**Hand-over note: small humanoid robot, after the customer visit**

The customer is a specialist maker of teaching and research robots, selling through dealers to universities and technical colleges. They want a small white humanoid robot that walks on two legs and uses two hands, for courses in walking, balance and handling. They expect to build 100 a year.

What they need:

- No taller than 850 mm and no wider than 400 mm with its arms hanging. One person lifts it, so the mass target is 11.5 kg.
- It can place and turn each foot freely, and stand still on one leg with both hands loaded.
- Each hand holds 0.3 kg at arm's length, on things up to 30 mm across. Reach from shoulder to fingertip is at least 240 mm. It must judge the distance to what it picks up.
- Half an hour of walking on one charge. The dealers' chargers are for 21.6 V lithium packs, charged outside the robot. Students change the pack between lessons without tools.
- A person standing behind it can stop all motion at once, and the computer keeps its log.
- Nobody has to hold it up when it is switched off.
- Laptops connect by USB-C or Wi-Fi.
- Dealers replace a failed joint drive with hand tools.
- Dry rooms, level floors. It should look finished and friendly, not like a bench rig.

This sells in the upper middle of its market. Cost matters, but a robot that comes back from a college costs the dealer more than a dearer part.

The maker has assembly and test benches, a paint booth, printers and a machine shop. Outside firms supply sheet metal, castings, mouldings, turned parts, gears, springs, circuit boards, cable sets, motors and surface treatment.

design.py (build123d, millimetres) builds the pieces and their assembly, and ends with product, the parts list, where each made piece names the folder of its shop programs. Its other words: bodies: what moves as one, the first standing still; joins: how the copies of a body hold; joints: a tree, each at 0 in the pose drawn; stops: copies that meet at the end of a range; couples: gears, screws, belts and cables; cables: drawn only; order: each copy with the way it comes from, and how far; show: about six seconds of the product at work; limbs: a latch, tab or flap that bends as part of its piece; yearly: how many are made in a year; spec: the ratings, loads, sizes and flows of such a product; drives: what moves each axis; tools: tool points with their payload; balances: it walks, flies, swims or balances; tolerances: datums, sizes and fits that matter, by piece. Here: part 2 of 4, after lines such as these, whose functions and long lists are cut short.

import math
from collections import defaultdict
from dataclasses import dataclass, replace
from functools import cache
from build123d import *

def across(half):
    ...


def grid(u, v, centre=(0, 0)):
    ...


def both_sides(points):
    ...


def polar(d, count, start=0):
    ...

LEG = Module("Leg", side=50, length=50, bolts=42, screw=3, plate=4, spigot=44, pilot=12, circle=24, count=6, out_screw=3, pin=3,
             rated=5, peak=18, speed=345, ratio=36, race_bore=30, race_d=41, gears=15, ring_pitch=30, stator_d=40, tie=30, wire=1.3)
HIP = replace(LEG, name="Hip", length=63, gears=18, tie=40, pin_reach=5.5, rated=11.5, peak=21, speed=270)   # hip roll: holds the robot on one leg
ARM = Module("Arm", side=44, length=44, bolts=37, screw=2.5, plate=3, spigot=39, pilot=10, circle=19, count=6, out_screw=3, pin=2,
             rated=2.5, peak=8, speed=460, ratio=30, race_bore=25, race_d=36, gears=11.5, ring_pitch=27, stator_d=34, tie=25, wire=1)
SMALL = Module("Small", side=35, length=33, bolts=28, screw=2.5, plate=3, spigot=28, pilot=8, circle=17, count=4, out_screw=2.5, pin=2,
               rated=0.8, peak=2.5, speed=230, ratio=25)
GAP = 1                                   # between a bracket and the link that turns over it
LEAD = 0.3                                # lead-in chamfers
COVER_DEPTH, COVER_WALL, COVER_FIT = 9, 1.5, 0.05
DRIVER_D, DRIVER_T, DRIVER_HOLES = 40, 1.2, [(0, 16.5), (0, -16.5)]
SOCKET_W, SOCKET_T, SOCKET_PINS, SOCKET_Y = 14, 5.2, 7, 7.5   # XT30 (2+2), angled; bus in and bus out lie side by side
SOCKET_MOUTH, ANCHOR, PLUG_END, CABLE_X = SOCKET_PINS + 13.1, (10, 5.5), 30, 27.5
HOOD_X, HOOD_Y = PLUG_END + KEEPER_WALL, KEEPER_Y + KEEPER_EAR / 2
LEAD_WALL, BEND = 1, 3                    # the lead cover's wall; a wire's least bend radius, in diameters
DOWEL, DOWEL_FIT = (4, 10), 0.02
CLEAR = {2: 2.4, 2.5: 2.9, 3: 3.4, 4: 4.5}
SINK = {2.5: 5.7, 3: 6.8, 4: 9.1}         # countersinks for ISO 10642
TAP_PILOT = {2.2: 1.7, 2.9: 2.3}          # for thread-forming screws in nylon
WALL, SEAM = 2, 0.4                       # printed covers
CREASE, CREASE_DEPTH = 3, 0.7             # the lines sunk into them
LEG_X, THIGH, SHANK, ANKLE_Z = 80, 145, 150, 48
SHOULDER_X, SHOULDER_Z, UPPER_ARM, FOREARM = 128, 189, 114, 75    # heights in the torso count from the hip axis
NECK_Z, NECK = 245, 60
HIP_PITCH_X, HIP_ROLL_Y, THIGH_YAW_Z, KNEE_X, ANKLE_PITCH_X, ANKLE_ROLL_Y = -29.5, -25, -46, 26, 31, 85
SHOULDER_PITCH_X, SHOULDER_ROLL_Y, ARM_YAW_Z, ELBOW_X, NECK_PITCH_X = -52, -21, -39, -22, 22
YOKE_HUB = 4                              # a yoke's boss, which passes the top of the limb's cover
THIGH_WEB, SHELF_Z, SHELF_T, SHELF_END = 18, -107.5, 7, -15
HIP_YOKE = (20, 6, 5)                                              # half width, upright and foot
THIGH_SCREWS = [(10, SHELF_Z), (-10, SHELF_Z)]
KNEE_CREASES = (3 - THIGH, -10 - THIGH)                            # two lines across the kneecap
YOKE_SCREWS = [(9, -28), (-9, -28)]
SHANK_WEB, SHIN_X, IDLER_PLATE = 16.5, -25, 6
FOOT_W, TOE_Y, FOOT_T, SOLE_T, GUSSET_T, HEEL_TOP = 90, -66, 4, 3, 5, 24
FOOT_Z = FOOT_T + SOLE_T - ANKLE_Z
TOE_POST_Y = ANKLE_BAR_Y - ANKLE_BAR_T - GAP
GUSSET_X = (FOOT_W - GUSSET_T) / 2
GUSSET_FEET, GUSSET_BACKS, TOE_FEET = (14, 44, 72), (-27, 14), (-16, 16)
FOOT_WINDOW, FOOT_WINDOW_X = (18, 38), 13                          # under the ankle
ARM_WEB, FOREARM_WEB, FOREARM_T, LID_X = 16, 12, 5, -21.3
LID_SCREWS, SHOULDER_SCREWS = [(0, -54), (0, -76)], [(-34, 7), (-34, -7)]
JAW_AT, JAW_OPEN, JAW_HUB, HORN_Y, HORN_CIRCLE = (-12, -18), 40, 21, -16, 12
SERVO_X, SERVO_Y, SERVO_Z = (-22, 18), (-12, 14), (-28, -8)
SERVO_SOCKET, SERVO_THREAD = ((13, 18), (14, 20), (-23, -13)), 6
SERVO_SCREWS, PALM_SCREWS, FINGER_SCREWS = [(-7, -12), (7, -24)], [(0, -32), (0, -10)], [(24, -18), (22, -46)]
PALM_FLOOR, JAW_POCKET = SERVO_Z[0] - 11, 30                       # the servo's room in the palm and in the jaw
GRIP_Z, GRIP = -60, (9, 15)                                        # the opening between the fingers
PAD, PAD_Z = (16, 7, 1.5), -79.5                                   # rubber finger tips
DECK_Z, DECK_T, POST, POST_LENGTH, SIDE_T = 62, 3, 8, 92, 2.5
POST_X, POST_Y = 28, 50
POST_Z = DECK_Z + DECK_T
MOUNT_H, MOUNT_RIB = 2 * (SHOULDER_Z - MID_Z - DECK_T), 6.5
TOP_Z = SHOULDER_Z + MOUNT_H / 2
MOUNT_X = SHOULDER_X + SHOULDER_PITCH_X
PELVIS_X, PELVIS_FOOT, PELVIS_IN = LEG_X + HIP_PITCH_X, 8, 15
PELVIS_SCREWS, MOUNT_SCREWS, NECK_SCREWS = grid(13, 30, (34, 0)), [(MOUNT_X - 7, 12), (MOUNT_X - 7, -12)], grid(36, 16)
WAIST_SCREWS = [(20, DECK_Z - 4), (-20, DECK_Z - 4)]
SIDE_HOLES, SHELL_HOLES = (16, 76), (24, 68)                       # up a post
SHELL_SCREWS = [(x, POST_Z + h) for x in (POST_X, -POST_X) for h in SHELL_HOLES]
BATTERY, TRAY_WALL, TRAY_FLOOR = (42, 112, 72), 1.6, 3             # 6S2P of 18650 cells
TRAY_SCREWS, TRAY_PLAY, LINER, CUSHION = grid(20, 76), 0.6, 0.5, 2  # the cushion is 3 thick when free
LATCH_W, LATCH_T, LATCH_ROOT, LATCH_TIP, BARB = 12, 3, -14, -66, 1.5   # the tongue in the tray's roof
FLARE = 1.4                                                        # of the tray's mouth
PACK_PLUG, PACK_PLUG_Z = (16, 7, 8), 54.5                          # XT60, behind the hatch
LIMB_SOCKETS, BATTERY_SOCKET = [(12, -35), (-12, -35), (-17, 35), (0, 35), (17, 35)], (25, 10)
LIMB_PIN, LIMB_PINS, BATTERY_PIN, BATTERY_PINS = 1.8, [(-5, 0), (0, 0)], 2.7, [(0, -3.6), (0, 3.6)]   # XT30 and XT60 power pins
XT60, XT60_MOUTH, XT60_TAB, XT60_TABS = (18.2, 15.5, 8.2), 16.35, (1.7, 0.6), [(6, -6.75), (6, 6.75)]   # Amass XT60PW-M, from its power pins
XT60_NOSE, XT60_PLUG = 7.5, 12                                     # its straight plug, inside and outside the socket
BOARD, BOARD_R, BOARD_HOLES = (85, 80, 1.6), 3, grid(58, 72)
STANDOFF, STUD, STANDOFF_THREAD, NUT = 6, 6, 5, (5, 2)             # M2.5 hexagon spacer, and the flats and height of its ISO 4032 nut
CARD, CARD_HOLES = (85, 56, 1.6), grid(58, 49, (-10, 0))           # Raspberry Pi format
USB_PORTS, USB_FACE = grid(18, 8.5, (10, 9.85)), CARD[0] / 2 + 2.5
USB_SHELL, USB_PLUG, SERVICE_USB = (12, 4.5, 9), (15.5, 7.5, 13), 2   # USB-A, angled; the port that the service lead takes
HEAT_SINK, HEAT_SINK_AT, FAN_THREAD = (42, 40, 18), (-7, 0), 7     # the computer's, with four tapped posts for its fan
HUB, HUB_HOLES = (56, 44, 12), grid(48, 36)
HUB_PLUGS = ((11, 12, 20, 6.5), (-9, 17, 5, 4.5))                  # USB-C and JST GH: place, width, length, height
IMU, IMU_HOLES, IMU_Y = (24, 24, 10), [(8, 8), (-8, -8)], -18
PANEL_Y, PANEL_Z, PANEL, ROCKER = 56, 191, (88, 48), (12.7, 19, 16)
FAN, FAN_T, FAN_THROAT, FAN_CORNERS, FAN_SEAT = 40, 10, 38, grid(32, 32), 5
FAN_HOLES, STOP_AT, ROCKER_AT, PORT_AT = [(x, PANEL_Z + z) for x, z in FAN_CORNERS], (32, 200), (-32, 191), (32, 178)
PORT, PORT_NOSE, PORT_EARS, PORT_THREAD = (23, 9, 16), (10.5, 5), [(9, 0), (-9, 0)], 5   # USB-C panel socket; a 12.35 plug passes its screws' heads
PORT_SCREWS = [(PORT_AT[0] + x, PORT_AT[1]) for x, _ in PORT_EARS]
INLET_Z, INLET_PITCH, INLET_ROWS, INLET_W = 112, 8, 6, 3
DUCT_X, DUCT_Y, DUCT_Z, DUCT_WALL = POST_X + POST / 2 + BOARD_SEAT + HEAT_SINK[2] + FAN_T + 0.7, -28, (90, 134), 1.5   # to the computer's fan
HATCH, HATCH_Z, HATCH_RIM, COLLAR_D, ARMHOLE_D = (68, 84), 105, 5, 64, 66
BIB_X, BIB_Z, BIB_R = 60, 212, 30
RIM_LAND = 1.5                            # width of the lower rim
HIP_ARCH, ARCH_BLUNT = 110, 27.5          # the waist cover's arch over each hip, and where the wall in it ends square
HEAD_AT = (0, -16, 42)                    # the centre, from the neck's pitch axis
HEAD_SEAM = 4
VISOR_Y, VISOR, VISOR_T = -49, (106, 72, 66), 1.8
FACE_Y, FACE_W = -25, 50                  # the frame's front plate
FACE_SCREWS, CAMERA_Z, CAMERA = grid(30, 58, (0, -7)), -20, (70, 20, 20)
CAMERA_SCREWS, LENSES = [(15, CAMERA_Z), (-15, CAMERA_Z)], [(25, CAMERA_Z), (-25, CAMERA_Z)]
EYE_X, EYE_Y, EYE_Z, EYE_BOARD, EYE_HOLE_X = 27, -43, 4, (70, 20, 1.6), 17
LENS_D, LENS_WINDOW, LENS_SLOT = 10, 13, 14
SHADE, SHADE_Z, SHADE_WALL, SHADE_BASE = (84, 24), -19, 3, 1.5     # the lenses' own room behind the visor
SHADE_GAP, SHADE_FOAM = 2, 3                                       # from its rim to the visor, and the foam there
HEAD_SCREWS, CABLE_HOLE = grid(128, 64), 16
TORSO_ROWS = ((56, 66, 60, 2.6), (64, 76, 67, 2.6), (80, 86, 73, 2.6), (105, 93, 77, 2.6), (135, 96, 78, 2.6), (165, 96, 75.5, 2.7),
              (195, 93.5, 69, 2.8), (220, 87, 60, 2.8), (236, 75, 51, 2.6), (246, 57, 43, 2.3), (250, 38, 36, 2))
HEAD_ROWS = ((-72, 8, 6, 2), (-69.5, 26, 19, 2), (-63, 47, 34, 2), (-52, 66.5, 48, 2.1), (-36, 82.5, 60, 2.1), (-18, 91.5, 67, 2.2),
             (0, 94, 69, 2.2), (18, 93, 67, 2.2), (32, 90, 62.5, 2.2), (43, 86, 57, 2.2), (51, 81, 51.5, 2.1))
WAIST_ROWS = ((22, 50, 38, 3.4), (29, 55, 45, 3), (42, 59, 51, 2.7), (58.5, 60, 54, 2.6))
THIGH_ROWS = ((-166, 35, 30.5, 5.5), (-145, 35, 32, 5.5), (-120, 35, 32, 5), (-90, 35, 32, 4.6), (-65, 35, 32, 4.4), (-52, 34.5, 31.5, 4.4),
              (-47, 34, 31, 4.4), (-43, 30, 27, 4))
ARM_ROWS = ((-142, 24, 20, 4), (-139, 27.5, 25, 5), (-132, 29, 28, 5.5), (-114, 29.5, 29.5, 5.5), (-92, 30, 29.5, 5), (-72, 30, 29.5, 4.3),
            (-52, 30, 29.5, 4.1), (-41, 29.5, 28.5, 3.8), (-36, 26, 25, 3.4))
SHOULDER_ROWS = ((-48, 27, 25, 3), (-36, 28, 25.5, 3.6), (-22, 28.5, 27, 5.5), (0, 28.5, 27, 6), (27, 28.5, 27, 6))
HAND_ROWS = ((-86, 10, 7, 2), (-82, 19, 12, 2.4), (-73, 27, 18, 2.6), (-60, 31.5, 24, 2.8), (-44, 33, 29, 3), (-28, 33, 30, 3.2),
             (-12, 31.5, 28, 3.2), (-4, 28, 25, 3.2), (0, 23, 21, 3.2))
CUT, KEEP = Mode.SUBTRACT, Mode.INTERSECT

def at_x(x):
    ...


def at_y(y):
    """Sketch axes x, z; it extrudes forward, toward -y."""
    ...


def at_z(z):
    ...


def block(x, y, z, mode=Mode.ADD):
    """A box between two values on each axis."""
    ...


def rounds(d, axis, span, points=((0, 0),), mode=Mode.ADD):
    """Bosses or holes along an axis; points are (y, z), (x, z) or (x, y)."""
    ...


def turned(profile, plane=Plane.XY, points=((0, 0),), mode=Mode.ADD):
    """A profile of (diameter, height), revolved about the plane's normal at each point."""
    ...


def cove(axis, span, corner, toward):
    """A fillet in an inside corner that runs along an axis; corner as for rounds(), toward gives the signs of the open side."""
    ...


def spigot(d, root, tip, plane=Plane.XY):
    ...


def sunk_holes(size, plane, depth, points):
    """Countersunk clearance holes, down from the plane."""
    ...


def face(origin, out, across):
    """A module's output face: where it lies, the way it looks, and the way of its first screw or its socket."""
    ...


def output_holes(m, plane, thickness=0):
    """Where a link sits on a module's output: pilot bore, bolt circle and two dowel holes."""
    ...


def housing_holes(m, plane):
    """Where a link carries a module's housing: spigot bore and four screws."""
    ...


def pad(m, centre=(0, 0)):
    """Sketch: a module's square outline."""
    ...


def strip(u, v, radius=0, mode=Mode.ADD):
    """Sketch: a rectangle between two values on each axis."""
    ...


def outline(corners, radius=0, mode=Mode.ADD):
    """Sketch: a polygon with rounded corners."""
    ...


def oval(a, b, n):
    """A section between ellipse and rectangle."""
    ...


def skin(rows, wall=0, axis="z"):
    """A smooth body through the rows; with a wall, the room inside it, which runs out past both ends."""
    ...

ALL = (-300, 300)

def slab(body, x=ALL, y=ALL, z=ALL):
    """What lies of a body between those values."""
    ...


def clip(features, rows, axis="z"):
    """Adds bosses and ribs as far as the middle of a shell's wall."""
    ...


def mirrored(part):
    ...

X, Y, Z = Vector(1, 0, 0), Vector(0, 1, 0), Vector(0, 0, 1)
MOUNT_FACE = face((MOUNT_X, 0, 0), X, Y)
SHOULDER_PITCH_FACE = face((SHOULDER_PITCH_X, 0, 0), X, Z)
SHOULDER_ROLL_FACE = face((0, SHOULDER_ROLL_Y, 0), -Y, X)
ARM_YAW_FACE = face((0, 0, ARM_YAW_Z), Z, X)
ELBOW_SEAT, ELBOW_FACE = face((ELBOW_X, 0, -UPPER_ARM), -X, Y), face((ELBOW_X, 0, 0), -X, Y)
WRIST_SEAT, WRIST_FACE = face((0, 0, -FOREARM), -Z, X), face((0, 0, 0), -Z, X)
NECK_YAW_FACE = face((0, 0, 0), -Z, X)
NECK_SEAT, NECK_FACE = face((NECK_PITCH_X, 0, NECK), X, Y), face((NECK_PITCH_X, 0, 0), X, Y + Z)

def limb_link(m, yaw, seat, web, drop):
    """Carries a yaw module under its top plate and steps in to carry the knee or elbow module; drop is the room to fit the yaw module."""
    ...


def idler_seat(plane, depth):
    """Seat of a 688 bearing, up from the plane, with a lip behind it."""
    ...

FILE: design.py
def make_toe_post():
    with BuildPart() as post:
        with BuildSketch(at_y(TOE_POST_Y)):
            outline([(-24, FOOT_Z), (24, FOOT_Z), (24, FOOT_Z + 14), (10, 11), (-10, 11), (-24, FOOT_Z + 14)], 3)
            strip(across(9), (FOOT_Z + 7, -16), 5, CUT)
        extrude(amount=IDLER_PLATE)
        idler_seat(at_y(TOE_POST_Y), IDLER_PLATE)
        rounds(3, "z", (FOOT_Z, FOOT_Z + 9), [(x, TOE_POST_Y - IDLER_PLATE / 2) for x in TOE_FEET], CUT)
    return post.part


def footprint():
    with BuildSketch() as shape:
        strip(across(FOOT_W / 2 + 1.5), (TOE_Y, ANKLE_ROLL_Y + LEG.plate))
        fillet(shape.vertices().group_by(Axis.Y)[0], 32)
        fillet(shape.vertices().group_by(Axis.Y)[-1], 2)
    return shape.sketch


FOOT_SCREWS = {2.5: [(x, y) for x in across(GUSSET_X) for y in GUSSET_FEET], 3: [(x, TOE_POST_Y - IDLER_PLATE / 2) for x in TOE_FEET]}
UNDERSIDE = face((0, 0, 0), -Z, Y)


def swapped(points):
    """Points as the opposite side of their plane sees them."""
    return [(v, u) for u, v in points]


def make_foot_plate():
    with BuildPart() as plate:
        extrude(footprint(), amount=FOOT_T)
        with BuildSketch():                                          # the shank plate's lower corners dip in here at full roll and pitch
            with GridLocations(2 * FOOT_WINDOW_X, 0, 2, 1):
                RectangleRounded(*FOOT_WINDOW, 3)
        extrude(amount=FOOT_T, mode=CUT)
        for size, points in FOOT_SCREWS.items():
            sunk_holes(size, UNDERSIDE, FOOT_T, swapped(points))
    return plate.part


def make_sole():
    with BuildPart() as sole:
        extrude(footprint(), amount=SOLE_T)
    return sole.part


def make_shoulder_mount(m=ARM):
    with BuildPart() as mount:
        block((MOUNT_X - 11, MOUNT_X - GAP), across(m.side / 2), across(MOUNT_H / 2))
        block((0, MOUNT_X - m.seat), ALL, across(MOUNT_H / 2 - MOUNT_RIB), CUT)
        housing_holes(m, MOUNT_FACE)
        for side in (1, -1):
            rounds(3, "z", (side * MOUNT_H / 2, side * (MOUNT_H / 2 - MOUNT_RIB)), MOUNT_SCREWS, CUT)
    return mount.part


def make_shoulder_bracket(m=ARM):
    front = SHOULDER_ROLL_Y + GAP
    with BuildPart() as bracket:
        with BuildSketch(at_x(SHOULDER_PITCH_X)):
            Circle(m.hub)
            strip((front, 0), across(m.hub))
        extrude(amount=m.plate)
        with BuildSketch(at_y(front + m.plate)):
            pad(m)
            edge = [(SHOULDER_PITCH_X, m.hub), (SHOULDER_PITCH_X + 6, m.hub), (-m.side / 2, m.side / 2), (0, m.side / 2)]
            outline(edge + [(x, -z) for x, z in reversed(edge)])
        extrude(amount=m.plate)
        output_holes(m, SHOULDER_PITCH_FACE)
        housing_holes(m, SHOULDER_ROLL_FACE)
        rounds(2.5, "y", (front, front + m.plate), SHOULDER_SCREWS, CUT)
    return bracket.part


def make_upper_arm_link():
    with BuildPart() as link:
        limb_link(ARM, ARM_YAW_FACE, ELBOW_SEAT, ARM_WEB, 6.2)
        rounds(2.5, "x", (-ARM.side, 0), LID_SCREWS, CUT)
        with BuildSketch(at_x(ELBOW_X + GAP)):                       # room for the countersink
            for side in (1, -1):
                low = ARM.side / 2 - 1 - UPPER_ARM
                outline([(side * (ARM_WEB - 3), low - 1), (side * (ARM_WEB + 1), low - 1), (side * (ARM_WEB + 1), low + 3)])
        extrude(amount=-10, mode=CUT)
    return link.part


def make_forearm_link():
    inner, low, half = ELBOW_X - FOREARM_T, GAP - FOREARM, SMALL.side / 2
    with BuildPart() as link:
        with BuildSketch(at_x(inner)) as shape:
            Circle(ARM.hub)
            edge = [(FOREARM_WEB, 0), (FOREARM_WEB, low + 24), (half, low + 8), (half, low)]
            outline(edge + [(-y, z) for y, z in reversed(edge)])
            fillet([v for v in shape.vertices() if low + 10 < v.Y < -1], 8)
        extrude(amount=FOREARM_T)
        with BuildSketch(at_z(low)):
            pad(SMALL)
            strip((inner, 0), across(half))
        extrude(amount=SMALL.plate)
        cove("y", across(half), (ELBOW_X, low + SMALL.plate), (1, 1))
        output_holes(ARM, ELBOW_FACE, FOREARM_T)
        housing_holes(SMALL, WRIST_SEAT)
    return link.part


def make_hand_frame(m=SMALL):
    back = SERVO_Y[1] + m.plate
    with BuildPart() as frame:
        with BuildSketch(at_z(-m.plate)):
            Circle(m.hub)
            strip(across(m.hub), (0, back))
        extrude(amount=m.plate)
        block(across(m.hub), (SERVO_Y[1], back), (SERVO_Z[0] - 8, 0))
        output_holes(m, WRIST_FACE)
        rounds(CLEAR[2], "y", (SERVO_Y[1], back), SERVO_SCREWS, CUT)
        rounds(2.5, "y", (SERVO_Y[1], back), PALM_SCREWS, CUT)
    return frame.part


def make_neck_mount(m=SMALL):
    low = TOP_Z + DECK_T - NECK_Z
    with BuildPart() as mount:
        with BuildSketch(at_z(low)):
            RectangleRounded(42, 26, 3)
        extrude(amount=-low)
        block(across(15), ALL, (low, -m.plate), CUT)
        output_holes(m, NECK_YAW_FACE)
        rounds(3, "z", (low, low + 9), NECK_SCREWS, CUT)
    return mount.part


def make_neck_link(m=SMALL):
    outer = NECK_PITCH_X - GAP
    with BuildPart() as link:
        with BuildSketch(at_z(GAP)):
            pad(m)
            strip((0, outer), across(m.side / 2))
        extrude(amount=m.plate)
        with BuildSketch(at_x(outer - m.plate)):
            pad(m, (0, NECK))
            strip(across(m.side / 2), (GAP, NECK))
        extrude(amount=m.plate)
        housing_holes(m, NECK_YAW_FACE)
        housing_holes(m, NECK_SEAT)
    return link.part


def make_head_frame(m=SMALL):
    _, y0, z0 = HEAD_AT
    front, low, high = y0 + FACE_Y, z0 - 42, z0 + 28
    with BuildPart() as frame:
        with BuildSketch(at_x(NECK_PITCH_X)):
            Circle(m.hub)
            outline([(front, low), (front + 6, low), *polar(2 * m.hub, 1, -110), *polar(2 * m.hub, 1, 35), (front + 6, high), (front, high)])
            outline([(front + 10, low + 10), (-6, low + 18), (front + 10, high - 17)], 4, CUT)
        extrude(amount=m.plate)
        block(across(FACE_W / 2), (front, front + m.plate), (low, high))
        output_holes(m, NECK_FACE)
        rounds(CLEAR[3], "y", (front, front + m.plate), [(x, z + z0) for x, z in FACE_SCREWS + CAMERA_SCREWS], CUT)
        rounds(CABLE_HOLE, "y", (front, front + m.plate), [(0, z0 + CAMERA_Z), (0, z0 + EYE_Z)], CUT)   # cable ways
    return frame.part


# ---------------------------------------------------------------- torso frame
POSTS, IMU_SCREWS = grid(2 * POST_X, 2 * POST_Y), [(x, y + IMU_Y) for x, y in IMU_HOLES]


def deck_outline(x, y):
    px, py = POST_X + POST / 2 + 2, POST_Y + POST / 2
    outline([(x, -y), (x, y), (px, py), (-px, py), (-x, y), (-x, -y), (-px, -py), (px, -py)], 3)


def make_lower_deck():
    with BuildPart() as deck:
        with BuildSketch():
            deck_outline(PELVIS_X, 27)
            with Locations(*grid(94, 69)):                           # cable ways
                RectangleRounded(24, 15, 4, mode=CUT)
        extrude(amount=DECK_T)
        sunk_holes(4, at_z(DECK_T), DECK_T, both_sides(PELVIS_SCREWS))
        rounds(CLEAR[3], "z", (0, DECK_T), POSTS, CUT)
        rounds(3, "z", (0, DECK_T), TRAY_SCREWS, CUT)
        rounds(2.5, "z", (0, DECK_T), IMU_SCREWS, CUT)
    return deck.part


def make_middle_deck():
    with BuildPart() as deck:
        with BuildSketch():
            deck_outline(MOUNT_X - GAP, 22)
            strip(across(18), (28, 46), 4, CUT)                      # air and cable ways
            strip(across(18), (-46, -28), 4, CUT)
        extrude(amount=DECK_T)
        rounds(CLEAR[3], "z", (0, DECK_T), POSTS + both_sides(MOUNT_SCREWS), CUT)
        rounds(2.5, "z", (0, DECK_T), HUB_HOLES, CUT)
    return deck.part


def make_top_deck():
    with BuildPart() as deck:
        with BuildSketch():
            RectangleRounded(2 * (MOUNT_X - GAP), ARM.side, 3)
            for side in (1, -1):
                strip((side * 30, side * 60), across(11), 4, CUT)
        extrude(amount=DECK_T)
        rounds(CLEAR[3], "z", (0, DECK_T), NECK_SCREWS + both_sides(MOUNT_SCREWS), CUT)
    return deck.part


SIDE_SCREWS = grid(2 * POST_Y, SIDE_HOLES[1] - SIDE_HOLES[0])


def make_side_plate():
    with BuildPart() as plate:
        with BuildSketch():
            RectangleRounded(2 * POST_Y + POST, POST_LENGTH - 2, 3)
            strip((-33, 13), across(30), 6, CUT)
            strip((25, 41), across(28), 6, CUT)
        extrude(amount=SIDE_T)
        rounds(CLEAR[3], "z", (0, SIDE_T), SIDE_SCREWS, CUT)
        rounds(CLEAR[2.5], "z", (0, SIDE_T), BOARD_HOLES + CARD_HOLES, CUT)   # the standoffs' studs, for the power board or the computer
    return plate.part


def make_post():
    with BuildPart() as post:
        block(across(POST / 2), across(POST / 2), (0, POST_LENGTH))
        for span in ((0, 10), (POST_LENGTH - 10, POST_LENGTH)):
            rounds(3, "z", span, mode=CUT)
        rounds(3, "x", across(POST), [(0, h) for h in SIDE_HOLES], CUT)
        rounds(3, "y", across(POST), [(0, h) for h in SHELL_HOLES], CUT)
    return post.part


BATTERY_Y, TRAY_SEAT = -POST_Y - POST / 2, TRAY_FLOOR - 1
TRAY_END, TRAY_ROOF = BATTERY_Y + BATTERY[1] + CUSHION, TRAY_FLOOR + LINER + BATTERY[2] + TRAY_PLAY


def make_battery_tray():
    wide, _, high = BATTERY
    half, mouth, top, hook = wide / 2 + TRAY_PLAY, BATTERY_Y + 0.5, TRAY_ROOF + LATCH_T, TRAY_ROOF - TRAY_PLAY - BARB
    with BuildPart() as tray:
        block(across(half + TRAY_WALL), (mouth, TRAY_END + TRAY_WALL), (0, TRAY_ROOF + TRAY_WALL))
        block(across(half + FLARE + 0.9), (mouth, mouth + 5), (0, TRAY_ROOF + FLARE + 0.9))
        block(across(half), (BATTERY_Y, TRAY_END), (TRAY_FLOOR, TRAY_ROOF), CUT)
        for y, flare in ((mouth, FLARE), (mouth + 3, 0)):            # lead-in
            with BuildSketch(at_y(y)):
                strip(across(half + flare), (TRAY_FLOOR - flare, TRAY_ROOF + flare))
        loft(mode=CUT)
        block(across(LATCH_W / 2 + 1.5), (BATTERY_Y, LATCH_ROOT), (TRAY_ROOF - 1, top), CUT)
        with BuildSketch(at_x(-LATCH_W / 2)):                        # the pack lifts the latch by its ramp; a finger frees it with 3 N
            outline([(LATCH_ROOT + 12, TRAY_ROOF), (BATTERY_Y, TRAY_ROOF), (BATTERY_Y, hook), (BATTERY_Y - 1.5, hook), (BATTERY_Y - 7, TRAY_ROOF + 1),
                     (LATCH_TIP, TRAY_ROOF + 1), (LATCH_TIP, top), (LATCH_ROOT + 12, top)])
        extrude(amount=LATCH_W)
        block(across(half + TRAY_WALL), (LATCH_ROOT, LATCH_ROOT + 12), (TRAY_ROOF, top))
        with BuildSketch(at_x(-wide)):
            for side in (1, -1):
                strip((side * 6, side * 38), (16, high - 10), 6)
        extrude(amount=2 * wide, mode=CUT)
        sunk_holes(3, at_z(TRAY_SEAT), TRAY_SEAT, TRAY_SCREWS)
        rounds(SINK[3], "z", (TRAY_SEAT, TRAY_FLOOR), TRAY_SCREWS, CUT)   # the heads lie clear of the pack
        rounds(4, "z", (0, 1), IMU_SCREWS, CUT)
        rounds(9, "z", (high, 2 * high), TRAY_SCREWS, CUT)           # for the driver
    return tray.part


# ---------------------------------------------------------------- shells and covers
@cache
def torso_shell():
    top = TORSO_ROWS[-1][0]
    with BuildPart() as liners:
        for side in (1, -1):
            rounds(ARMHOLE_D + 2 * WALL, "x", (side * (MOUNT_X + 1), side * SHOULDER_X), [(0, SHOULDER_Z)])
    with BuildPart() as groove:
        with BuildSketch(at_y(0)):
            for less, mode in ((0, Mode.ADD), (CREASE, CUT)):
                strip(across(BIB_X - less), (BIB_Z + less, top + 2 * BIB_R), BIB_R - less, mode)
        extrude(amount=90, both=True)
        add(skin(TORSO_ROWS, CREASE_DEPTH), mode=CUT)
    with BuildPart() as shell:
        add(skin(TORSO_ROWS))
        add(slab(skin(TORSO_ROWS, WALL), z=(0, top - WALL)), mode=CUT)
        add(groove.part, mode=CUT)                                   # the bib's line, round the neck
        clip(liners, TORSO_ROWS)
        rounds(ARMHOLE_D, "x", ALL, [(0, SHOULDER_Z)], CUT)
        rounds(COLLAR_D, "z", (TOP_Z, top + 1), mode=CUT)
    return shell.part


def blunt_rim():
    """Cuts the inside of the torso's lower rim upright, where the sloping wall would run out to an edge."""
    low, wide, deep, fullness = TORSO_ROWS[0]
    extrude(at_z(low - 1) * oval(wide - RIM_LAND, deep - RIM_LAND, fullness), amount=2 * WALL, dir=Z, mode=CUT)


def hatch_outline(gap, mode):
    with BuildSketch(at_y(0)) as shape:
        with Locations((0, HATCH_Z)):
            RectangleRounded(HATCH[0] + 2 * gap, HATCH[1] + 2 * gap, 5 + gap)
    extrude(shape.sketch, amount=100, dir=-Y, mode=mode)


def finger_notch():  # on the belly's underside
    seam = HATCH_Z - HATCH[1] / 2
    with BuildSketch(at_y(0)) as shape:
        strip(across(12), (seam - 4.5, seam + 5.5), 3)
    extrude(shape.sketch, amount=100, dir=-Y, mode=CUT)


def make_chest_shell():
    with BuildPart() as lugs:
        for x, z in SHELL_SCREWS:
            side = math.copysign(1, x)
            block((x - side * 4.5, x + side * 10), (BATTERY_Y - 3, BATTERY_Y), (z - 7, z + 7))
            block((x + side * 7.5, x + side * 10), (-90, BATTERY_Y), (z - 7, z + 7))
    with BuildPart() as rim:                                         # a sunk border over and beside the hatch
        hatch_outline(HATCH_RIM, Mode.ADD)
        block(ALL, ALL, (0, HATCH_Z - HATCH[1] / 2 + 6), CUT)
        add(skin(TORSO_ROWS, CREASE_DEPTH), mode=CUT)
    with BuildPart() as shell:
        add(slab(torso_shell(), y=(-100, -SEAM / 2)))
        blunt_rim()
        add(rim.part, mode=CUT)
        hatch_outline(SEAM, CUT)
        finger_notch()
        clip(lugs, TORSO_ROWS)
        rounds(CLEAR[3], "y", (BATTERY_Y - 3, BATTERY_Y), SHELL_SCREWS, CUT)
    return shell.part


MAGNET_Y = BATTERY_Y - 6


def make_battery_hatch():
    with BuildPart() as bosses:  # its magnets hold on the heads of the chest's screws
        rounds(9.4, "y", (-90, MAGNET_Y), SHELL_SCREWS)
    with BuildPart() as hatch:
        add(torso_shell())
        hatch_outline(-SEAM, KEEP)
        clip(bosses, TORSO_ROWS)
        rounds(6.3, "y", (MAGNET_Y - 3, MAGNET_Y), SHELL_SCREWS, CUT)
        finger_notch()
    return hatch.part


def make_back_shell():
    with BuildPart() as bosses:
        rounds(9.6, "y", (-BATTERY_Y, 90), SHELL_SCREWS)
        with BuildSketch(at_y(90)):
            with Locations((0, PANEL_Z)):
                RectangleRounded(PANEL[0] + 2 * WALL, PANEL[1] + 2 * WALL, 8)
        extrude(amount=90 - PANEL_Y + WALL)
    with BuildPart() as lip:
        add(slab(skin(TORSO_ROWS, WALL / 2), y=(1, 6), z=(70, 148)))
        add(slab(skin(TORSO_ROWS, WALL + 0.3), y=(-3, 2), z=(71, 147)))
        add(skin(TORSO_ROWS, WALL + 1.5), mode=CUT)
    with BuildPart() as duct:                                        # leads outside air, and no other, to the computer's fan
        block((DUCT_X, 100), (DUCT_Y - DUCT_WALL, 90), (DUCT_Z[0] - DUCT_WALL, DUCT_Z[1] + DUCT_WALL))
        block((DUCT_X + DUCT_WALL, 100), (DUCT_Y, 90), DUCT_Z, CUT)
        rounds(FAN_THROAT, "x", (0, DUCT_X + DUCT_WALL), [(HEAT_SINK_AT[0], POST_Z + POST_LENGTH / 2)], CUT)
    with BuildPart() as shell:
        add(slab(torso_shell(), y=(SEAM / 2, 100)))
        blunt_rim()
        with BuildSketch(at_x(DUCT_X + DUCT_WALL)):                  # the duct's inlets
            with Locations((38, INLET_Z)):
                with GridLocations(0, INLET_PITCH, 1, INLET_ROWS):
                    SlotOverall(28, INLET_W)
        extrude(amount=30, mode=CUT)
        add(lip.part)
        add(slab(duct.part, y=(1, 100)) & skin(TORSO_ROWS, WALL / 2))
        add(slab(duct.part, y=(-100, 1)) & skin(TORSO_ROWS, WALL + 0.4))   # its front reaches into the chest shell
        clip(bosses, TORSO_ROWS)
        rounds(CLEAR[3], "y", (0, 90), SHELL_SCREWS, CUT)
        rounds(6.6, "y", (3 - BATTERY_Y, 90), SHELL_SCREWS, CUT)
        with BuildSketch(at_y(90)):
            with Locations((0, PANEL_Z)):
                RectangleRounded(*PANEL, 6)
        extrude(amount=90 - PANEL_Y, mode=CUT)
        with BuildSketch(at_y(90)):
            for k in range(-3, 4):                                   # the fan's grille
                with Locations((0, PANEL_Z + 5 * k)):
                    SlotOverall(round(2 * math.sqrt(18 ** 2 - (5 * k) ** 2)), 3)
            with Locations((0, INLET_Z)):                            # air inlets for the pack and the power board
                with GridLocations(104, INLET_PITCH, 2, INLET_ROWS):
                    SlotOverall(22, INLET_W)
            with Locations(STOP_AT):
                Circle(6.2)
            with Locations(ROCKER_AT):
                Rectangle(ROCKER[0] + 0.3, ROCKER[1] + 0.3)
            with Locations(PORT_AT):
                SlotOverall(PORT_NOSE[0] + 0.5, PORT_NOSE[1] + 0.5)
            with Locations(*PORT_SCREWS):
                Circle(CLEAR[2.5] / 2)
            with Locations(*FAN_HOLES):
                Circle(CLEAR[3] / 2)
        extrude(amount=50, mode=CUT)
    return shell.part


def make_waist_cover():
    """Front and rear are the same piece."""
    half = LEG.side / 2
    with BuildPart() as bosses:
        for x, z in WAIST_SCREWS:
            block((x - 5, x + 5), (-70, -half), (z - 5, z + 3))
    with BuildPart() as cover:
        add(skin(WAIST_ROWS))
        add(skin(WAIST_ROWS, WALL), mode=CUT)
        block(ALL, (-100, -SEAM / 2), ALL, KEEP)
        for side in (1, -1):
            rounds(86, "x", (side * (PELVIS_X - 5.5), side * LEG_X), mode=CUT)   # room for the hips
            rounds(HIP_ARCH, "x", (side * (PELVIS_X + 3.5), side * LEG_X), mode=CUT)
        with BuildSketch(at_x(0)):
            Circle(HIP_ARCH / 2)
            strip(across(ARCH_BLUNT), ALL, mode=KEEP)
        extrude(amount=LEG_X, both=True, mode=CUT)
        block(ALL, across(half + 0.5), (0, half + 9), CUT)
        clip(bosses, WAIST_ROWS)
        rounds(CLEAR[3], "y", (-70, 0), WAIST_SCREWS, CUT)
        for x, z in WAIST_SCREWS:
            block((x - 3.3, x + 3.3), (-70, -half - 3), (z - 3.3, z + 5), CUT)
    return cover.part


@cache
def head_shell():
    _, y0, _ = HEAD_AT
    with BuildPart() as shell:
        add(skin(HEAD_ROWS, 0, "y"))
        add(slab(skin(HEAD_ROWS, WALL, "y"), y=(VISOR_Y + WALL, -HEAD_ROWS[0][0] - 2.5)), mode=CUT)
        with BuildSketch(at_z(-100)):
            strip(across(25), (-46 - y0, 38 - y0), 8)                # the neck swings in this opening
        extrude(amount=70, mode=CUT)
    return shell.part


def dome(less):
    """The visor's outer face, or a face that far inside it."""
    with BuildPart() as body:
        Sphere(1, rotation=(0, 0, 90))
        scale(by=tuple(size - less for size in VISOR))
    return body.part


def make_visor():
    with BuildPart() as visor:
        add(slab(dome(0), y=(-100, VISOR_Y - 0.08)))                 # room for the adhesive
        add(dome(VISOR_T), mode=CUT)
    return visor.part


def make_face_shell():
    rim = math.sqrt(1 - (VISOR_Y / VISOR[1]) ** 2)
    eye_holes = [(x, EYE_Z) for x in across(EYE_HOLE_X)]
    with BuildPart() as bosses:
        rounds(8, "y", (VISOR_Y + 1, HEAD_SEAM), HEAD_SCREWS)
    with BuildPart() as lip:
        add(slab(skin(HEAD_ROWS, WALL / 2, "y"), y=(HEAD_SEAM - 6, HEAD_SEAM - 1), z=(-56, 100)))
        add(slab(skin(HEAD_ROWS, WALL + 0.5, "y"), y=(HEAD_SEAM - 2, HEAD_SEAM + 2.5), z=(-55, 100)))
        add(skin(HEAD_ROWS, WALL + 1.7, "y"), mode=CUT)
    with BuildPart() as shell:
        add(slab(head_shell(), y=(-100, HEAD_SEAM - SEAM)))
        add(lip.part)
        clip(bosses, HEAD_ROWS, "y")
        with BuildSketch(at_y(VISOR_Y)):
            Ellipse(VISOR[0] * rim + 0.7, VISOR[2] * rim + 0.7)      # the visor's recess
        extrude(amount=5, mode=CUT)
        rounds(7.5, "y", (VISOR_Y + 1, FACE_Y), FACE_SCREWS)
        rounds(5.5, "y", (VISOR_Y + 1, EYE_Y), eye_holes)
        rounds(TAP_PILOT[2.9], "y", (FACE_Y - 9, FACE_Y), FACE_SCREWS, CUT)
        rounds(TAP_PILOT[2.9], "y", (HEAD_SEAM - 9, HEAD_SEAM), HEAD_SCREWS, CUT)
        rounds(TAP_PILOT[2.2], "y", (VISOR_Y, EYE_Y), eye_holes, CUT)
        rounds(12, "y", (VISOR_Y - 1, VISOR_Y + 3), [(x, EYE_Z) for x in across(EYE_X)], CUT)
        with BuildSketch(at_y(VISOR_Y + 3)):                         # one lens window places the hood, the other is a slot that clocks it
            with Locations(LENSES[0]):
                Circle(LENS_WINDOW / 2)
            with Locations(LENSES[1]):
                SlotOverall(LENS_SLOT, LENS_WINDOW)
        extrude(amount=4, mode=CUT)
    return shell.part

def shade_wall(less):
    """The wall round both lenses, from the face out to that far inside the visor's outer face."""
    with BuildSketch(at_y(VISOR_Y)) as wall:
        with Locations((0, SHADE_Z)):
            RectangleRounded(SHADE[0] + 2 * SHADE_WALL, SHADE[1] + 2 * SHADE_WALL, 5 + SHADE_WALL)
            RectangleRounded(*SHADE, 5, mode=CUT)
    extrude(wall.sketch, amount=30, dir=-Y)
    add(dome(less), mode=KEEP)


def make_lens_hood():
    """Keeps the eyes' light, which the visor mirrors, from the camera. Its two collars place it, and shut the windows round the lenses."""
    with BuildPart() as hood:
        shade_wall(VISOR_T + SHADE_GAP)
        with BuildSketch(at_y(VISOR_Y)):
            with Locations((0, SHADE_Z)):
                RectangleRounded(SHADE[0] + 2, SHADE[1] + 2, 6)
        extrude(amount=SHADE_BASE)
        for x, z in LENSES:
            spigot(LENS_WINDOW - 0.3, 0, WALL, face((x, VISOR_Y, z), Y, X))
        rounds(LENS_D + 0.4, "y", (VISOR_Y - SHADE_BASE, 0), LENSES, CUT)
    return hood.part


def make_hood_seal():
    """Black foam strip on the hood's rim, at its free thickness; the visor squeezes it by a third."""
    with BuildPart() as seal:
        shade_wall(VISOR_T + SHADE_GAP - SHADE_FOAM)
        add(dome(VISOR_T + SHADE_GAP), mode=CUT)
    return seal.part


def make_rear_head_shell():
    with BuildPart() as bosses:
        rounds(10, "y", (HEAD_SEAM, 80), HEAD_SCREWS)
    with BuildPart() as shell:
        add(slab(head_shell(), y=(HEAD_SEAM, 100)))
        clip(bosses, HEAD_ROWS, "y")
        rounds(CLEAR[3], "y", (0, 80), HEAD_SCREWS, CUT)
        rounds(7, "y", (HEAD_SEAM + 3, 80), HEAD_SCREWS, CUT)
    return shell.part


MODULE_BACK = [(0, z) for _, z in DRIVER_HOLES]   # the two tapped holes in a module's end cover


def make_hip_cover(m=HIP):
    back, half, top = HIP_ROLL_Y + m.length, m.side / 2, m.lead_room + LEAD_WALL   # the lead cover lies on top
    with BuildPart() as cover:
        with BuildSketch(at_y(back + 4)):
            strip(across(half + 2.5), (-half - 2.5, top + 2.5), m.corner + 3)
        extrude(amount=m.length + 1)
        fillet(cover.edges().group_by(Axis.Y)[-1], 5)
        with BuildSketch(at_y(back)):
            strip((-m.side, half + 0.4), (-half - 0.4, top + 0.4), m.corner)
        extrude(amount=m.length, mode=CUT)
        block((-m.side, 4 - half), ALL, ALL, CUT)
        block((-m.side, HOOD_Y + 0.4), (back - COVER_DEPTH - 7, back + 5), (-m.side, 3 - half), CUT)   # the plugs' way
        with BuildSketch(at_x(half)):                                # vents
            with Locations((HIP_ROLL_Y + m.length / 2 + 3, 0)):
                with GridLocations(8, 0, 5, 1):
                    SlotOverall(28, 2.5, rotation=90)
        extrude(amount=5, mode=CUT)
        rounds(CLEAR[2], "y", (back, back + 4), swapped(MODULE_BACK), CUT)
        rounds(4.6, "y", (back + 2, back + 4), swapped(MODULE_BACK), CUT)
    return cover.part


def make_right_hip_cover():
    return mirrored(make_hip_cover())


HIP_FRONT = HIP_ROLL_Y - HIP_YOKE[1] - 3


def make_hip_front_cover():
    (half, upright, _), low = HIP_YOKE, THIGH_YAW_Z + YOKE_HUB + 1
    with BuildPart() as cover:
        with BuildSketch(at_y(HIP_ROLL_Y)):
            Circle(27)
            outline([(-21.5, low), (21.5, low), *polar(54, 1, -8), *polar(54, 1, 188)])
        extrude(amount=HIP_ROLL_Y - HIP_FRONT)
        fillet([e for e in cover.edges().group_by(Axis.Y)[0] if e.center().Z > low + 1], 4)
        with BuildSketch(at_y(HIP_ROLL_Y)):
            Circle(half + 0.3)
            strip(across(half + 0.3), (low, 0))
        extrude(amount=upright, mode=CUT)
        sunk_holes(3, at_y(HIP_FRONT), 4, YOKE_SCREWS)
    return cover.part


@cache
def thigh_shell():
    with BuildPart() as bosses:
        for side in (1, -1):
            rounds(9.6, "y", (side * THIGH_WEB, side * 50), THIGH_SCREWS)
    with BuildPart() as shell:
        add(skin(THIGH_ROWS))
        add(slab(skin(THIGH_ROWS, WALL), z=(-200, THIGH_ROWS[-1][0] - WALL)), mode=CUT)
        clip(bosses, THIGH_ROWS)
        rounds(2 * LEG.hub + 3, "z", (-60, 0), mode=CUT)
        rounds(CLEAR[3], "y", ALL, THIGH_SCREWS, CUT)
        for side in (1, -1):
            rounds(6.6, "y", (side * (THIGH_WEB + 3), side * 50), THIGH_SCREWS, CUT)
    return shell.part


def knee_notch(x, high):
    """Takes the cover away round the knee's side lobes, up to that height over the knee."""
    with BuildSketch(at_x(x[0])) as notch:
        strip(across(50), (-THIGH - 40, -THIGH))
        for side in (1, -1):
            strip((side * 18, side * 50), (-THIGH - 20, high - THIGH), 5)
        with Locations((0, -THIGH)):
            Circle(18, mode=CUT)
    extrude(notch.sketch, amount=x[1] - x[0], dir=X, mode=CUT)


def make_thigh_front():
    with BuildPart() as cover:
        add(slab(thigh_shell(), y=(-100, -SEAM / 2)))
        knee_notch((23, 50), 24)
        knee_notch((-50, -23), 24)
        for z in KNEE_CREASES:
            add(slab(skin(THIGH_ROWS, -1), x=across(24), z=(z, z + CREASE)) - skin(THIGH_ROWS, CREASE_DEPTH), mode=CUT)
    return cover.part


def blister(rows, x, z):
    """A raised panel on the back of a limb's cover, with that room under it for the plug keepers."""
    with BuildPart() as panel:
        with BuildSketch(at_y(HOOD_X + 0.4 + WALL)):
            strip(*((low - WALL, high + WALL) for low, high in (x, z)), 2.5)
        extrude(amount=12)
        fillet(panel.edges().group_by(Axis.Y)[-1], WALL)
        add(skin(rows, WALL / 2), mode=CUT)
    add(panel.part)
    block(x, (ARM.side / 2 - 0.5, HOOD_X + 0.4), z, CUT)


def make_thigh_rear():
    end, notch = THIGH_YAW_Z - LEG.length, -66
    with BuildPart() as cover:
        add(slab(thigh_shell(), y=(SEAM / 2, 100)))
        blister(THIGH_ROWS, across(HOOD_Y + 0.4), (end - 0.4, notch + 4))
        knee_notch((-50, 50), 30)
        knee_notch((16.5, 50), 50)
        knee_notch((-50, -16.5), 50)
        with BuildSketch(at_y(50)):                                  # a notch, open to the seam, that takes the plugged lead
            strip(across(12), (notch, 0), 4)
        extrude(amount=50, mode=CUT)
    return cover.part


@cache
def shoulder_shell():
    with BuildPart() as shell:
        add(skin(SHOULDER_ROWS, 0, "x"))
        add(skin(SHOULDER_ROWS, WALL, "x"), mode=CUT)
        with BuildSketch(at_y(50)):
            strip((-80, 25), across(27.5), 22)
        extrude(amount=100, mode=KEEP)
        with BuildSketch(at_y(50)):                                  # the yoke swings through here
            outline([(-20, -40), (40, -40), (40, 40), (4, 40), (4, 0), (-20, 0)])
            strip((-40, 25), across(19), 16, CUT)
        extrude(amount=100, mode=CUT)
    return shell.part


@cache
def make_shoulder_front():
    seat = SHOULDER_ROLL_Y + GAP
    with BuildPart() as bosses:
        rounds(8.5, "y", (-40, seat), SHOULDER_SCREWS)
    with BuildPart() as cover:
        add(slab(shoulder_shell(), y=(-100, -SEAM / 2)))
        clip(bosses, SHOULDER_ROWS, "x")
        rounds(CLEAR[2.5], "y", (-40, seat), SHOULDER_SCREWS, CUT)
        rounds(5.4, "y", (-40, seat - 3), SHOULDER_SCREWS, CUT)
    return cover.part


@cache
def make_shoulder_rear():
    seat = SHOULDER_ROLL_Y + ARM.length
    with BuildPart() as cover:
        add(slab(shoulder_shell(), y=(SEAM / 2, 100)))
        block((-4, 3.5), (seat, seat + 3.8), across(20))
        rounds(CLEAR[2], "y", (seat, 40), MODULE_BACK, CUT)
        rounds(4.4, "y", (seat + 2, 40), MODULE_BACK, CUT)
        block((-60, 3 - CABLE_X), (12, 40), (-SOCKET_Y - 3.5, 3.5 - SOCKET_Y), CUT)   # cable way
    return cover.part


@cache
def arm_shell():
    with BuildPart() as shell:
        add(skin(ARM_ROWS))
        add(slab(skin(ARM_ROWS, WALL), z=(ARM_ROWS[0][0] + WALL, ARM_ROWS[-1][0] - WALL)), mode=CUT)
    return shell.part


ARM_COVER_SCREWS = [(0, z - UPPER_ARM) for _, z in DRIVER_HOLES]


@cache
def make_arm_cover():
    seat, crease = ELBOW_X + ARM.length, 20 - UPPER_ARM
    with BuildPart() as bosses:
        rounds(7.5, "x", (seat, 40), ARM_COVER_SCREWS)
    with BuildPart() as cover:
        add(slab(arm_shell(), x=(LID_X, 100)))
        add(slab(skin(ARM_ROWS, -1), z=(crease, crease + CREASE)) - skin(ARM_ROWS, CREASE_DEPTH), mode=CUT)
        blister(ARM_ROWS, (-30, seat + 0.4), (-UPPER_ARM - HOOD_Y - 0.4, -54))
        block((-40, LID_X), ALL, ALL, CUT)
        clip(bosses, ARM_ROWS)
        with BuildSketch(at_z(ARM_YAW_Z)):                           # slides over the yoke's boss
            Circle(ARM.hub + 1.5)
            strip((-40, 0), across(ARM.hub + 1.5))
        extrude(amount=10, mode=CUT)
        for z in ((-UPPER_ARM - HOOD_Y, HOOD_Y - UPPER_ARM), (ARM_YAW_Z - ARM.length, ARM_YAW_Z - ARM.split + 3)):
            block((-40, 0), (-ARM.lead_room - LEAD_WALL - 0.25, 0), z, CUT)   # and over the two lead covers
        block((-40, 11), (21, 40), (-58, 0), CUT)                    # ways for the cables
        block((-40, 6), (14, 40), (-UPPER_ARM - 40, -UPPER_ARM - 2), CUT)
        rounds(CLEAR[2], "x", (seat, 40), ARM_COVER_SCREWS, CUT)
        rounds(4.6, "x", (seat + 2, 40), ARM_COVER_SCREWS, CUT)
    return cover.part


def make_right_arm_cover():
    return mirrored(make_arm_cover())


def make_right_shoulder_front():
    return mirrored(make_shoulder_front())


def make_right_shoulder_rear():
    return mirrored(make_shoulder_rear())


LID_SEAT = -ARM.side / 2 - 0.5 - ARM.plate


def make_arm_lid():
    with BuildPart() as bosses:
        rounds(9, "x", (-40, LID_SEAT), LID_SCREWS)
    with BuildPart() as lid:
        add(slab(arm_shell(), x=(-100, LID_X - SEAM)))
        with BuildSketch(at_x(-40)):                                 # the forearm swings behind the lobe
            strip(across(40), (-UPPER_ARM - 40, 31 - UPPER_ARM))
            strip(across(16), (-UPPER_ARM - 16, 0), 15, CUT)
        extrude(amount=40, mode=CUT)
        block((ELBOW_X - FOREARM_T - 0.5, 0), ALL, (-UPPER_ARM - 40, 16 - UPPER_ARM), CUT)
        clip(bosses, ARM_ROWS)
        sunk_holes(2.5, face((LID_SEAT - 3, 0, 0), -X, Z), 3, swapped(LID_SCREWS))
        rounds(SINK[2.5], "x", (-40, LID_SEAT - 3), LID_SCREWS, CUT)
    return lid.part


@cache
def hand_shell():
    with BuildPart() as shell:
        add(skin(HAND_ROWS))
        add(slab(skin(HAND_ROWS, WALL), z=(PALM_FLOOR, -WALL)), mode=CUT)
        with BuildSketch(at_y(50)):
            with Locations((0, GRIP_Z)):
                Ellipse(*GRIP)
        extrude(amount=100, mode=CUT)
        block(across(PAD[2]), across(PAD[0] / 2 + 0.2), [PAD_Z + z for z in across(PAD[1] / 2 + 0.2)], CUT)
    return shell.part


@cache
def palm():
    x, z = JAW_AT
    with BuildPart() as shell:
        add(hand_shell())
        with BuildSketch(at_y(50)):
            outline([(x + 0.4, z + 0.8), (x - 40, z + 0.8 + 40 * math.tan(math.radians(JAW_OPEN))), (x - 40, -100), (0.5, -100), (0.5, GRIP_Z), (-5, GRIP_Z)])
        extrude(amount=100, mode=CUT)
        with BuildSketch(at_z(-SMALL.plate)):
            Circle(SMALL.hub + 0.3)
            strip(across(SMALL.hub + 0.3), (0, SERVO_Y[1] + SMALL.plate + 0.3))
        extrude(amount=5, mode=CUT)
    return shell.part


@cache
def make_palm_front():
    with BuildPart() as bosses:
        rounds(7, "y", (-40, 0), FINGER_SCREWS[:1])
    with BuildPart() as half:
        add(slab(palm(), y=(-100, 0)))
        clip(bosses, HAND_ROWS)
        rounds(JAW_HUB + 1, "y", (-40, HORN_Y + 0.5), [JAW_AT], CUT)
        rounds(TAP_PILOT[2.9], "y", (-9, 0), FINGER_SCREWS, CUT)
    return half.part


@cache
def make_palm_rear():
    seat = SERVO_Y[1] + SMALL.plate
    with BuildPart() as bosses:
        rounds(9.6, "y", (0, 40), FINGER_SCREWS[:1])
        with BuildSketch(at_y(40)):                                  # a rib takes the grip from the fixed finger to both screws
            strip(across(4.5), (PALM_FLOOR - 5, PALM_SCREWS[1][1] + 4.5), 4)
        extrude(amount=40 - seat)
    with BuildPart() as half:
        add(slab(palm(), y=(0, 100)))
        clip(bosses, HAND_ROWS)
        rounds(CLEAR[3], "y", (0, 40), FINGER_SCREWS, CUT)
        rounds(6.6, "y", (3, 40), FINGER_SCREWS, CUT)
        (x0, x1), (y, _), (z0, z1) = SERVO_SOCKET
        block((x0 - 1, x1 + 1), (y, 40), (z0 - 1, z1 + 1), CUT)      # the servo's plug goes in here
        rounds(CLEAR[2.5], "y", (seat, 40), PALM_SCREWS, CUT)
        rounds(5.4, "y", (seat + 3.5, 40), PALM_SCREWS, CUT)
    return half.part


HORN_SCREWS = [(JAW_AT[0] + u, JAW_AT[1] + v) for u, v in polar(HORN_CIRCLE, 4, 45)]


@cache
def make_jaw():
    x, z = JAW_AT
    with BuildPart() as hub:
        rounds(JAW_HUB, "y", (HORN_Y - 15, HORN_Y), [JAW_AT])
        fillet(hub.edges().sort_by(Axis.Y)[0], 1.5)
    with BuildPart() as core:                                        # a solid cheek from the hub to the finger, and a back round the servo's end
        block((-40, 0), (-40, SERVO_Y[1] - 1), (PALM_FLOOR - 1, z + 1))
        rounds(JAW_POCKET, "y", (HORN_Y, 40), [JAW_AT], CUT)
    with BuildPart() as jaw:
        add(hand_shell())
        clip(core, HAND_ROWS)
        with BuildSketch(at_y(50)):
            outline([(x - 0.4, z), (x - 40, z), (x - 40, -100), (-0.5, -100), (-0.5, GRIP_Z - 1), (-6, GRIP_Z - 1)])
        extrude(amount=100, mode=KEEP)
        add(hub.part)
        rounds(CLEAR[2], "y", (-40, HORN_Y), HORN_SCREWS, CUT)
        rounds(4.6, "y", (-40, HORN_Y - 3), HORN_SCREWS, CUT)
    return jaw.part


def make_finger_pad():
    with BuildPart() as tip:
        with BuildSketch():
            RectangleRounded(*PAD[:2], 1)
        extrude(amount=PAD[2])
    return tip.part


def make_left_palm_front():
    return mirrored(make_palm_front())


def make_left_palm_rear():
    return mirrored(make_palm_rear())


def make_left_jaw():
    return mirrored(make_jaw())


# ---------------------------------------------------------------- bought units and standard parts
def make_servo_case():
    with BuildPart() as case:
        block(SERVO_X, SERVO_Y, SERVO_Z)
        fillet(case.edges().filter_by(Axis.Y), 2)
        block(*SERVO_SOCKET)                                         # latching socket, drawn with its plug
        rounds(6.06, "y", (SERVO_Y[0], SERVO_Y[0] + 6), [JAW_AT], CUT)
        rounds(2, "y", (SERVO_Y[1] - SERVO_THREAD, SERVO_Y[1]), SERVO_SCREWS, CUT)
    return case.part


def make_servo_horn():
    with BuildPart() as horn:
        rounds(HORN_CIRCLE + 4, "y", (HORN_Y, SERVO_Y[0] - 0.3), [JAW_AT])
        rounds(6, "y", (HORN_Y, SERVO_Y[0] + 6), [JAW_AT])
        rounds(2, "y", (HORN_Y, SERVO_Y[0]), HORN_SCREWS, CUT)
    return horn.part


def make_battery():
    wide, long, high = BATTERY
    with BuildPart() as pack:
        block(across(wide / 2), (BATTERY_Y, BATTERY_Y + long), (0, high))
        fillet(pack.edges().filter_by(Axis.Y), 3)
        chamfer(pack.edges().group_by(Axis.Y)[-1], 2)
        with BuildSketch(at_x(-8)):                                  # pull loop
            strip((BATTERY_Y - 15, 0), (14, 42), 8)
            strip((BATTERY_Y - 14, 0), (15, 41), 7, CUT)
        extrude(amount=16)
        plug_body(0, 0, PACK_PLUG[1])
        plug_body(1.01, 0.5, PACK_PLUG[1], CUT)
    return pack.part


def plug_body(less, start, end, mode=Mode.ADD):
    wide, _, high = PACK_PLUG
    block(across(wide / 2 - less), (BATTERY_Y - start, BATTERY_Y - end), [PACK_PLUG_Z + z for z in across(high / 2 - less)], mode)


def make_battery_plug():
    with BuildPart() as plug:
        plug_body(1, 0.5, PACK_PLUG[1])
        plug_body(0, PACK_PLUG[1], PACK_PLUG[1] + 9)
    return plug.part


def xt60_nose(less, mode):
    """The keyed nose of an XT60 plug. The board's face is z = 0."""
    half, low, high = XT60[1] / 2 - 0.9 - less, 0.9 + less, XT60[2] - 0.9 - less
    with BuildSketch(at_x(XT60_MOUTH - XT60_NOSE)) as nose:
        outline([(-half, low), (half - 2, low), (half, low + 2), (half, high - 2), (half - 2, high), (-half, high)])
    extrude(nose.sketch, amount=XT60_NOSE, dir=X, mode=mode)


def make_battery_socket():
    long, wide, high = XT60
    with BuildPart() as socket:
        block((XT60_MOUTH - long, XT60_MOUTH), across(wide / 2), (0, high))
        xt60_nose(0.01, CUT)
    return socket.part


def make_supply_plug():
    with BuildPart() as plug:
        block((XT60_MOUTH, XT60_MOUTH + XT60_PLUG), across(XT60[1] / 2), (0, XT60[2]))
        xt60_nose(0, Mode.ADD)
    return plug.part


def make_battery_liner():
    with BuildPart() as liner:
        block(across(BATTERY[0] / 2 - 1), (BATTERY_Y + 4, TRAY_END - 1), (0, LINER))
    return liner.part


def make_battery_cushion():
    with BuildPart() as cushion:
        block(across(18), (TRAY_END - CUSHION, TRAY_END), (10, 70))
    return cushion.part


def make_grommet():
    hole, rim, panel = CABLE_HOLE - 4, CABLE_HOLE + 3, SMALL.plate
    with BuildPart() as grommet:
        turned([(hole, -1.5), (CABLE_HOLE, -1.5), (CABLE_HOLE + 1.4, 0), (CABLE_HOLE, 0), (CABLE_HOLE, panel), (rim, panel), (rim, panel + 1.5), (hole, panel + 1.5)])
    return grommet.part


def make_boxed_unit(size, holes):
    """A cased unit with its screws in corner recesses."""
    with BuildPart() as unit:
        with BuildSketch():
            RectangleRounded(size[0], size[1], 2)
        extrude(amount=size[2])
        for x, y in holes:
            block((x - 4, x + 4), (y - 4, y + 4), (3, size[2]), CUT)
        rounds(2.7, "z", (0, 3), holes, CUT)
    return unit.part


def make_bus_hub():
    """Both sockets look forward, into the free room behind the chest."""
    front, middle = -HUB[1] / 2, HUB[2] / 2
    with BuildPart() as hub:
        add(make_boxed_unit(HUB, HUB_HOLES))
        for x, wide, long, high in HUB_PLUGS:                        # drawn with their plugs
            block((x - wide / 2, x + wide / 2), (front - long, front), (middle - high / 2, middle + high / 2))
    return hub.part


def make_power_board():
    with BuildPart() as board:
        add(card(BOARD, BOARD_HOLES))
        rounds(LIMB_PIN, "z", (0, BOARD[2]), [(x + u, y + v) for x, y in LIMB_SOCKETS for u, v in LIMB_PINS], CUT)
        rounds(BATTERY_PIN, "z", (0, BOARD[2]), [(BATTERY_SOCKET[0] + u, BATTERY_SOCKET[1] + v) for u, v in BATTERY_PINS], CUT)
        with BuildSketch():                                          # the battery socket's anchor tabs
            with Locations(BATTERY_SOCKET):
                with Locations(*XT60_TABS):
                    SlotOverall(*XT60_TAB)
        extrude(amount=BOARD[2], mode=CUT)
    return board.part


def card(size, holes):
    with BuildPart() as board:
        with BuildSketch():
            RectangleRounded(*size[:2], BOARD_R)
        extrude(amount=size[2])
        rounds(2.7, "z", (0, size[2]), holes, CUT)
    return board.part


FAN_POSTS = [(HEAT_SINK_AT[0] + u, HEAT_SINK_AT[1] + v) for u, v in FAN_CORNERS]


def make_computer():
    wide, high, deep = USB_SHELL
    with BuildPart() as computer:
        add(card(CARD, CARD_HOLES))
        with BuildSketch(at_z(CARD[2])):                             # heat sink: base, fins and the fan's posts
            with Locations(HEAT_SINK_AT):
                Rectangle(*HEAT_SINK[:2])
        extrude(amount=6 - CARD[2])
        with BuildSketch(at_z(6)):
            with Locations(HEAT_SINK_AT):
                with GridLocations(5.8, 0, 8, 1):
                    Rectangle(1.4, HEAT_SINK[1])
            with Locations(*FAN_POSTS):
                Circle(2.8)
        extrude(amount=HEAT_SINK[2] - 6)
        rounds(3, "z", (HEAT_SINK[2] - FAN_THREAD, HEAT_SINK[2]), FAN_POSTS, CUT)
        block((-35, 15), (22, 27), (CARD[2], 10))                    # pin header
        block((24, USB_FACE), (-26, -10), (CARD[2], 15))             # network socket
        for y, z in USB_PORTS:
            block((28, USB_FACE), (y - 7, y + 7), (CARD[2], z + 3.5))
        for y, z in USB_PORTS:
            block((USB_FACE - deep, USB_FACE), (y - wide / 2, y + wide / 2), (z - high / 2 + 0.01, z + high / 2 - 0.01), CUT)
    return computer.part


def make_usb_plug():
    with BuildPart() as plug:
        for (wide, high, long), sign in ((USB_SHELL, -1), (USB_PLUG, 1)):
            block((0, sign * long), across(wide / 2), across(high / 2))
    return plug.part


def make_eye_board():
    return card(EYE_BOARD, [(x, 0) for x in across(EYE_HOLE_X)])


def make_camera():
    wide, deep, high = CAMERA
    with BuildPart() as camera:
        with BuildSketch(at_y(FACE_Y)):
            with Locations((0, CAMERA_Z)):
                SlotOverall(wide, high)
        extrude(amount=deep)
        rounds(LENS_D, "y", (VISOR_Y - 2, FACE_Y - deep), LENSES)
        rounds(3, "y", (FACE_Y - 7, FACE_Y), CAMERA_SCREWS, CUT)
    return camera.part


def fan_body(z):
    with BuildSketch(at_z(z)) as shape:
        RectangleRounded(FAN, FAN, 3)
        Circle(FAN_THROAT / 2, mode=CUT)
        Circle(10)
        with PolarLocations(14.5, 7):
            Rectangle(10, 1.5)
    extrude(shape.sketch, amount=FAN_T, dir=Z)


def make_fan():
    """Its outlet is z = 0."""
    with BuildPart() as fan:
        fan_body(-FAN_T)
        rounds(3, "z", (-FAN_T, 0), FAN_CORNERS, CUT)
    return fan.part


def make_computer_fan():
    """Stands on the heat sink and blows about 1.8 L/s into its fins: 3.2 K/W, or 48 K at 15 W. Its outlet is z = 0."""
    with BuildPart() as fan:
        fan_body(0)
        rounds(CLEAR[3], "z", (0, FAN_T), FAN_CORNERS, CUT)
        rounds(5.8, "z", (FAN_SEAT, FAN_T), FAN_CORNERS, CUT)
    return fan.part


def make_stop_button():
    with BuildPart() as button:
        turned([(0, -22), (10, -22), (10, -9), (12, -9), (12, 0), (16, 0), (16, 2), (10, 2), (10, 7), (20, 7), (20, 11), (16, 13), (0, 13)])
    return button.part


def make_nut(d, flats, high):
    with BuildPart() as nut:
        with BuildSketch():
            RegularPolygon(flats / 2, 6, major_radius=False)
            Circle(d / 2, mode=CUT)
        extrude(amount=high)
    return nut.part


def make_standoff():
    """Its shoulder, which a nut draws onto the side plate, is z = 0."""
    with BuildPart() as standoff:
        with BuildSketch():
            RegularPolygon(NUT[0] / 2, 6, major_radius=False)
        extrude(amount=STANDOFF)
        rounds(2.5, "z", (-STUD, 0))
        rounds(2.5, "z", (STANDOFF - STANDOFF_THREAD, STANDOFF), mode=CUT)
    return standoff.part


def make_rocker_switch():
    """It has a bezel and two barbs; the panel's face is z = 0."""
    wide, high, deep = ROCKER
    with BuildPart() as part:
        block(across(wide / 2), across(high / 2), (-deep, 0))
        block(across(wide / 2 + 1.2), across(high / 2 + 1.2), (0, 2))
        with BuildSketch(at_y(2)):
            outline([(-wide / 2 - 0.6, -WALL), (wide / 2 + 0.6, -WALL), (wide / 2, -WALL - 4), (-wide / 2, -WALL - 4)])
        extrude(amount=4)
        with BuildSketch(at_x(-5)):
            outline([(-8, 2), (8, 2), (8, 5), (-8, 2.5)])
        extrude(amount=10)
    return part.part


def make_service_port():
    """Moulded on its lead, and set against the panel from inside, so that the lead passes no hole. The panel's inner face is z = 0."""
    wide, high, deep = PORT
    with BuildPart() as port:
        with BuildSketch(at_z(-deep)):
            RectangleRounded(wide, high, 2)
        extrude(amount=deep)
        with BuildSketch():
            SlotOverall(*PORT_NOSE)
        extrude(amount=WALL)
        with BuildSketch(at_z(WALL - 7)):
            SlotOverall(8.4, 2.6)                                    # USB-C
        extrude(amount=7, mode=CUT)
        rounds(2.5, "z", (-PORT_THREAD, 0), PORT_EARS, CUT)
    return port.part


def make_plugged_socket(long, wide, high):  # socket and plug as one piece
    with BuildPart() as socket:
        block(across(long / 2), across(wide / 2), (0, high))
        chamfer(socket.edges().filter_by(Axis.Z).group_by(Axis.X)[0], 1.5)   # key
    return socket.part


def make_antenna():
    with BuildPart() as antenna:
        block(across(20), across(6), (0, 1))
    return antenna.part


def make_magnet(d, high):
    with BuildPart() as magnet:
        rounds(d, "z", (0, high))
    return magnet.part


def make_dowel():
    d, length = DOWEL
    with BuildPart() as pin:
        rounds(d, "z", (0, length))
        chamfer(pin.edges().filter_by(GeomType.CIRCLE), LEAD)
    return pin.part


def hex_socket(size, top, depth):
    with BuildSketch(at_z(top - depth)) as key:
        RegularPolygon(size / 2, 6, major_radius=False)
    extrude(key.sketch, amount=depth, dir=Z, mode=CUT)


def make_cap_screw(d, length):
    head, key = {2: (3.8, 1.5), 2.5: (4.5, 2), 3: (5.5, 2.5)}[d]
    with BuildPart() as screw:
        turned([(0, -length), (d, -length), (d, 0), (head, 0), (head, d), (0, d)])
        hex_socket(key, d, 0.55 * d)
    return screw.part
